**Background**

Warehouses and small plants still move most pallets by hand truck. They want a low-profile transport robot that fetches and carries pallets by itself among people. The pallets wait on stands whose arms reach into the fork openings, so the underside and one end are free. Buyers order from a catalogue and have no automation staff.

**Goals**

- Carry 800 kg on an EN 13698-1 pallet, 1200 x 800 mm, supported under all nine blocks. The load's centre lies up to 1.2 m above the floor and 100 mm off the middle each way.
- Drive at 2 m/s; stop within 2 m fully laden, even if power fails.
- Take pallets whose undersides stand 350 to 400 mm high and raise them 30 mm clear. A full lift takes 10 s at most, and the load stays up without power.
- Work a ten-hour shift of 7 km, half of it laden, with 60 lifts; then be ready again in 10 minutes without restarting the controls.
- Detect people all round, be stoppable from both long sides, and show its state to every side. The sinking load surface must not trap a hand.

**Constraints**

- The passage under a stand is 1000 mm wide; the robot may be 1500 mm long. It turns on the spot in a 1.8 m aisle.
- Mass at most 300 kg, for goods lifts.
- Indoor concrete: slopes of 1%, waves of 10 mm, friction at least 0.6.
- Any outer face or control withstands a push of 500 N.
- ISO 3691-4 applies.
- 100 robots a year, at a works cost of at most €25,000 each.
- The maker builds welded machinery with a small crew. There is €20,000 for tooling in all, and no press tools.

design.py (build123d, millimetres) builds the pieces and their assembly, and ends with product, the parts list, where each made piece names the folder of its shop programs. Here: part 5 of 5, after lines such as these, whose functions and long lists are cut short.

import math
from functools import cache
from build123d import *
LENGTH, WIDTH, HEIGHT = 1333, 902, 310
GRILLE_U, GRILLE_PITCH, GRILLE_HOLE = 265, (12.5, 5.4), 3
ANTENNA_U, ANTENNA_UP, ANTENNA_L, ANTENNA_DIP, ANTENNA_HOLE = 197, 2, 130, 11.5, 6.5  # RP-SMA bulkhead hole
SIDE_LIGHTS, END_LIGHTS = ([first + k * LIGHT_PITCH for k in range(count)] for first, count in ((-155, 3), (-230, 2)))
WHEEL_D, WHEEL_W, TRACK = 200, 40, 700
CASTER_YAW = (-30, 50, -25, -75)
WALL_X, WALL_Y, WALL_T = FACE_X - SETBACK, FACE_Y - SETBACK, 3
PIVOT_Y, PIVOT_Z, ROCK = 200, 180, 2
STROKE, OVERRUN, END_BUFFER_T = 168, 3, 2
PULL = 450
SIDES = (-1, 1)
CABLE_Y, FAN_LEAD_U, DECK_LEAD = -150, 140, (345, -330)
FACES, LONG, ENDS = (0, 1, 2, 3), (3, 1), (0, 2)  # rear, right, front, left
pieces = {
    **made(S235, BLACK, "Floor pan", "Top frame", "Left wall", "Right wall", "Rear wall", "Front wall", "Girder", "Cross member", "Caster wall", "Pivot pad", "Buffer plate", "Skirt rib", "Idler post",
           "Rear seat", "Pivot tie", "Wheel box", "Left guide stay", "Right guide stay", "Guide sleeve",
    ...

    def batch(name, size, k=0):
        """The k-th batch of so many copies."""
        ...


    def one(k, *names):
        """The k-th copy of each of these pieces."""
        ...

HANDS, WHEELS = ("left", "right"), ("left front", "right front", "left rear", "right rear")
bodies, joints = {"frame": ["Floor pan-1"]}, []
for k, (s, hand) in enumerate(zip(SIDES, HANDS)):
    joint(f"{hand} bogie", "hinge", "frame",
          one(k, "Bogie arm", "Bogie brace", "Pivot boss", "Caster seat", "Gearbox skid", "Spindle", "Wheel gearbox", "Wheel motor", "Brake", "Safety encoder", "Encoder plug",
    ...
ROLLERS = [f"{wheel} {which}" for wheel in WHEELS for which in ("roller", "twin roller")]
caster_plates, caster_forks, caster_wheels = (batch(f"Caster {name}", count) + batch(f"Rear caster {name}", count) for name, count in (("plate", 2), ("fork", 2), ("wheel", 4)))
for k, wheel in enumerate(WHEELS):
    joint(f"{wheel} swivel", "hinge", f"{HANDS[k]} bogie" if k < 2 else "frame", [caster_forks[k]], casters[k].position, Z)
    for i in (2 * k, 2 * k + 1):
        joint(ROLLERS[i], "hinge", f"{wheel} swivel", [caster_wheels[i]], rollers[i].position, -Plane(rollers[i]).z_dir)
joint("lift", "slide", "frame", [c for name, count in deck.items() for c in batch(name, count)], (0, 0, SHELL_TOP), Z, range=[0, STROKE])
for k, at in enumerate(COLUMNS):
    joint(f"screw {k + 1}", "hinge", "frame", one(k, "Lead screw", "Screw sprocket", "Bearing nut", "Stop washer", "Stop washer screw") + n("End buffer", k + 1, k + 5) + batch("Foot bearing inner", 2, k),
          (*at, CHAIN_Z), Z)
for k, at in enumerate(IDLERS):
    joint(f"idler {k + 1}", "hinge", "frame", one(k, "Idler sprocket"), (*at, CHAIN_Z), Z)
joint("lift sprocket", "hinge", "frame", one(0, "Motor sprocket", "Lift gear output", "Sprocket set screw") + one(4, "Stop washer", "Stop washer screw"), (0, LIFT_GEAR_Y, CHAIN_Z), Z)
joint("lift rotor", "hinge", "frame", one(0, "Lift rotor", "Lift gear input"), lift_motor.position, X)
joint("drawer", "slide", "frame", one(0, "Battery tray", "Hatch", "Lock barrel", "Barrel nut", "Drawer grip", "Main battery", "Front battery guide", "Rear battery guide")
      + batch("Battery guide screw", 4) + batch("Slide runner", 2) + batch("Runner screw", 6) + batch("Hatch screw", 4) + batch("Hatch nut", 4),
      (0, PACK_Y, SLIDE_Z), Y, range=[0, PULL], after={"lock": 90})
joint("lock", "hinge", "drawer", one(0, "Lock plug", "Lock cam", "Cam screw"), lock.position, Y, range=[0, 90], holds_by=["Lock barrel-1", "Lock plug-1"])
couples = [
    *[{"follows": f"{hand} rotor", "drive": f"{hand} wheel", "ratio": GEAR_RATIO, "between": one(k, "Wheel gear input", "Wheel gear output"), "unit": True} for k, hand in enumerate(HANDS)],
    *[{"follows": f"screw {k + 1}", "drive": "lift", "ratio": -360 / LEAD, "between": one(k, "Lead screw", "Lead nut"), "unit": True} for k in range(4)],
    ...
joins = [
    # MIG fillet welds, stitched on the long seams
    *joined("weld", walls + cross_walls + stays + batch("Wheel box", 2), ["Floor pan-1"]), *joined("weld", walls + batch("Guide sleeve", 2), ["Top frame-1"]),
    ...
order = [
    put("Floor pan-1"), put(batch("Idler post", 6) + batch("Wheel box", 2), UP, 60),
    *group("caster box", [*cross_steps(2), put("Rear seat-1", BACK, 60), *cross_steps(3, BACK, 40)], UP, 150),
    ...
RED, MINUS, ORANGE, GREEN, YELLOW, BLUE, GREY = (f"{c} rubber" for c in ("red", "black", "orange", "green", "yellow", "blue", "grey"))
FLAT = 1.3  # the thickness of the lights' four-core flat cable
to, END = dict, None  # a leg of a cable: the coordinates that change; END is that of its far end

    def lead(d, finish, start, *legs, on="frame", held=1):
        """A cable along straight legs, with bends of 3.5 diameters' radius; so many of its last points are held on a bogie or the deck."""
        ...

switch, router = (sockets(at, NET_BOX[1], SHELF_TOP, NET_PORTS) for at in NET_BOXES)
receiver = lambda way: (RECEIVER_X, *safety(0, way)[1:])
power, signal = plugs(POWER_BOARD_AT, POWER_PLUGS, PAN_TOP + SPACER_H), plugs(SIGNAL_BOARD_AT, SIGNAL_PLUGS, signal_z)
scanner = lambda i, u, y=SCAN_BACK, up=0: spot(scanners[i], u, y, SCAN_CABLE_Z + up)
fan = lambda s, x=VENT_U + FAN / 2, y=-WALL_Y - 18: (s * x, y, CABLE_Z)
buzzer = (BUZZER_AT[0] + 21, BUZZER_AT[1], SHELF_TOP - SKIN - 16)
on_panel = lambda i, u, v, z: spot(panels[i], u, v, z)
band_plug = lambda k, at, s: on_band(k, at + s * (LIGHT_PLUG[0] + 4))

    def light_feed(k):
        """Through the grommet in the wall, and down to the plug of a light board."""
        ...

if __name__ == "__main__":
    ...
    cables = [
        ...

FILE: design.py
        lead(5.5, BLUE, switch(4), to(y=-320), to(x=END), router(0)),
        lead(5.5, BLUE, switch(3), to(y=-315), to(x=205), to(y=END), to(x=235), to(x=250, z=END), scanner(0, -4, 95), scanner(0, -4)),
        lead(5.5, BLUE, switch(1), to(y=-330), to(y=-305, z=165), to(y=-245), to(x=-263), to(y=490), to(z=END), to(x=END), scanner(1, -4, 105, 14), scanner(1, -4, 70), scanner(1, -4)),
        lead(2.8, MINUS, router(1), to(y=-320), to(z=205), to(y=-155), to(z=225), to(x=-410), to(z=END), to(y=END), on_panel(0, ANTENNA_U, ANTENNA_UP, -12)),
        lead(2.8, MINUS, receiver(1), to(y=-432), to(z=225), to(y=-155), to(x=410), to(z=185), to(y=END), to(z=END), on_panel(1, ANTENNA_U, ANTENNA_UP, -12)),
        # Lights, sound and fans
        lead(FLAT, GREY, signal("rear light"), to(z=195), to(y=-335), to(z=160), to(y=-565), to(x=END), to(z=END), *light_feed(0)),
        lead(FLAT, GREY, signal("right light"), to(z=195), to(y=-385), to(x=290), to(y=END), to(z=END), *light_feed(1)),
        lead(FLAT, GREY, signal("front light"), to(z=195), to(y=-335), to(z=170), to(x=-259), to(y=535), to(z=END), to(x=END), *light_feed(2)),
        lead(FLAT, GREY, signal("left light"), to(z=200), to(y=-330), to(z=175), to(x=-259), to(y=240), to(z=225), to(x=-275), to(y=END), to(x=-360), to(z=END), *light_feed(3)),
        *[lead(FLAT, GREY, band_plug(k, a, 1), band_plug(k, b, -1))
          for k, boards in zip(FACES, (END_LIGHTS, SIDE_LIGHTS) * 2) for a, b in zip(boards, boards[1:])],
        lead(3.5, GREY, signal("left speakers"), to(z=230), to(x=95), to(y=-155), to(x=END), to(y=-195), to(z=END), on_panel(0, GRILLE_U - 13, 5, -14)),
        lead(3.5, GREY, signal("right speakers"), to(z=215), to(y=-370), to(x=135, z=230), to(x=100), to(y=-155), to(x=END), to(z=END), on_panel(1, 13 - GRILLE_U, 5, -14)),
        *[lead(3.5, GREY, *(on_panel(i, s * u, v, -14) for s in SIDES for u, v in ((GRILLE_U - 13, -5), (232, -5), (212, -20))[::-s])) for i in (0, 1)],
        lead(2.5, GREY, signal("buzzer"), to(z=195), to(y=END), to(x=270), to(z=END), buzzer),
        lead(2.5, GREY, signal("left fan"), to(z=200), to(x=115), to(x=105, y=-415), to(x=-5), to(z=END), to(y=-565), to(x=END), fan(-1, FAN_LEAD_U, -WALL_Y + 5), fan(-1, FAN_LEAD_U), fan(-1)),
        lead(2.5, GREY, signal("right fan"), to(z=251), to(y=-550), to(x=END, y=-575, z=END), fan(1, FAN_LEAD_U, -WALL_Y + 5), fan(1, FAN_LEAD_U), fan(1)),
    ]
    WHEEL_TURN = 360 / (math.pi * WHEEL_D)  # degrees a millimetre

    product = {
        "name": "Autonomous pallet carrier, 800 kg",
        "yearly": 100,
        "pieces": pieces,
        "bodies": bodies,
        "joins": joins,
        "joints": joints,
        "couples": couples,
        "stops": [
            *[{"joint": f"{hand} bogie", "at": t * ROCK, "between": [f"Bogie arm-{k + 1}", f"Buffer-{2 * k + 1 + (t > 0)}"]} for k, hand in enumerate(HANDS) for t in SIDES],
            *[{"joint": "drawer", "at": at, "between": ["Slide rail-1", "Slide runner-1"]} for at in (0, PULL)],
            *[{"joint": "lock", "at": at, "between": ["Lock barrel-1", "Lock plug-1"]} for at in (0, 90)],
        ],
        # Wheels: 2.39 N m x 15 x 0.95, the peak held to the gearbox's; 2 m/s is 2870 rpm. The brakes give 2 x 600 N at the floor.
        # Lift: 1.91 N m x 10 x 0.86 x 2 pi x 0.36 / 4 mm, the peak twice that; 20 mm/s is 3000 rpm. Load and deck, 8.2 kN, put 560 N on the chain.
        # The screws' lead angle is 4 degrees, their friction angle 6 or more: the deck stays up without chain or brake.
        # The lift has no stop within its range: the nuts meet their buffers 1 above it and 1 below.
        "drives": [
            *[{"joint": f"{hand} wheel", "by": one(k, "Wheel motor", "Wheel rotor"), "rated": 34, "peak": 95, "speed": round(2000 * WHEEL_TURN), "brake": True} for k, hand in enumerate(HANDS)],
            {"joint": "lift", "by": ["Lift motor-1", "Lift rotor-1"], "rated": 9300, "peak": 18600, "speed": 20, "brake": True},
        ],
        "tools": [{"on": "Deck plate-1", "at": [0, 0, HEIGHT], "payload_kg": 800}],
        "rolls": {"along": [0, 1, 0], "wheels": [[f"{hand} wheel", f"Drive wheel-{k + 1}"] for k, hand in enumerate(HANDS)] + [list(both) for both in zip(ROLLERS, caster_wheels)]},
        "carries": [{"on": batch("Grip pad", 9), "newtons": 7850}],
        "cables": cables,
        "order": order,
        "show": [
            {"light": True, "seconds": 0.5},
            {"move": {"roll": 600, **{f"{w} swivel": -yaw for w, yaw in zip(WHEELS, CASTER_YAW)}}, "seconds": 1.5},
            {"move": {"lift": STROKE}, "seconds": 1.5},
            {"move": {"roll": 1400}, "seconds": 1.5},
            {"move": {"lift": 0}, "seconds": 1.2},
            {"move": {"lock": 90}, "seconds": 0.4},
            {"move": {"drawer": PULL}, "seconds": 1},
        ],
        "spec": {"size": [WIDTH, LENGTH, HEIGHT], "grams": 200000, "volts": 48, "watts": 200, "run_hours": 10},
    }
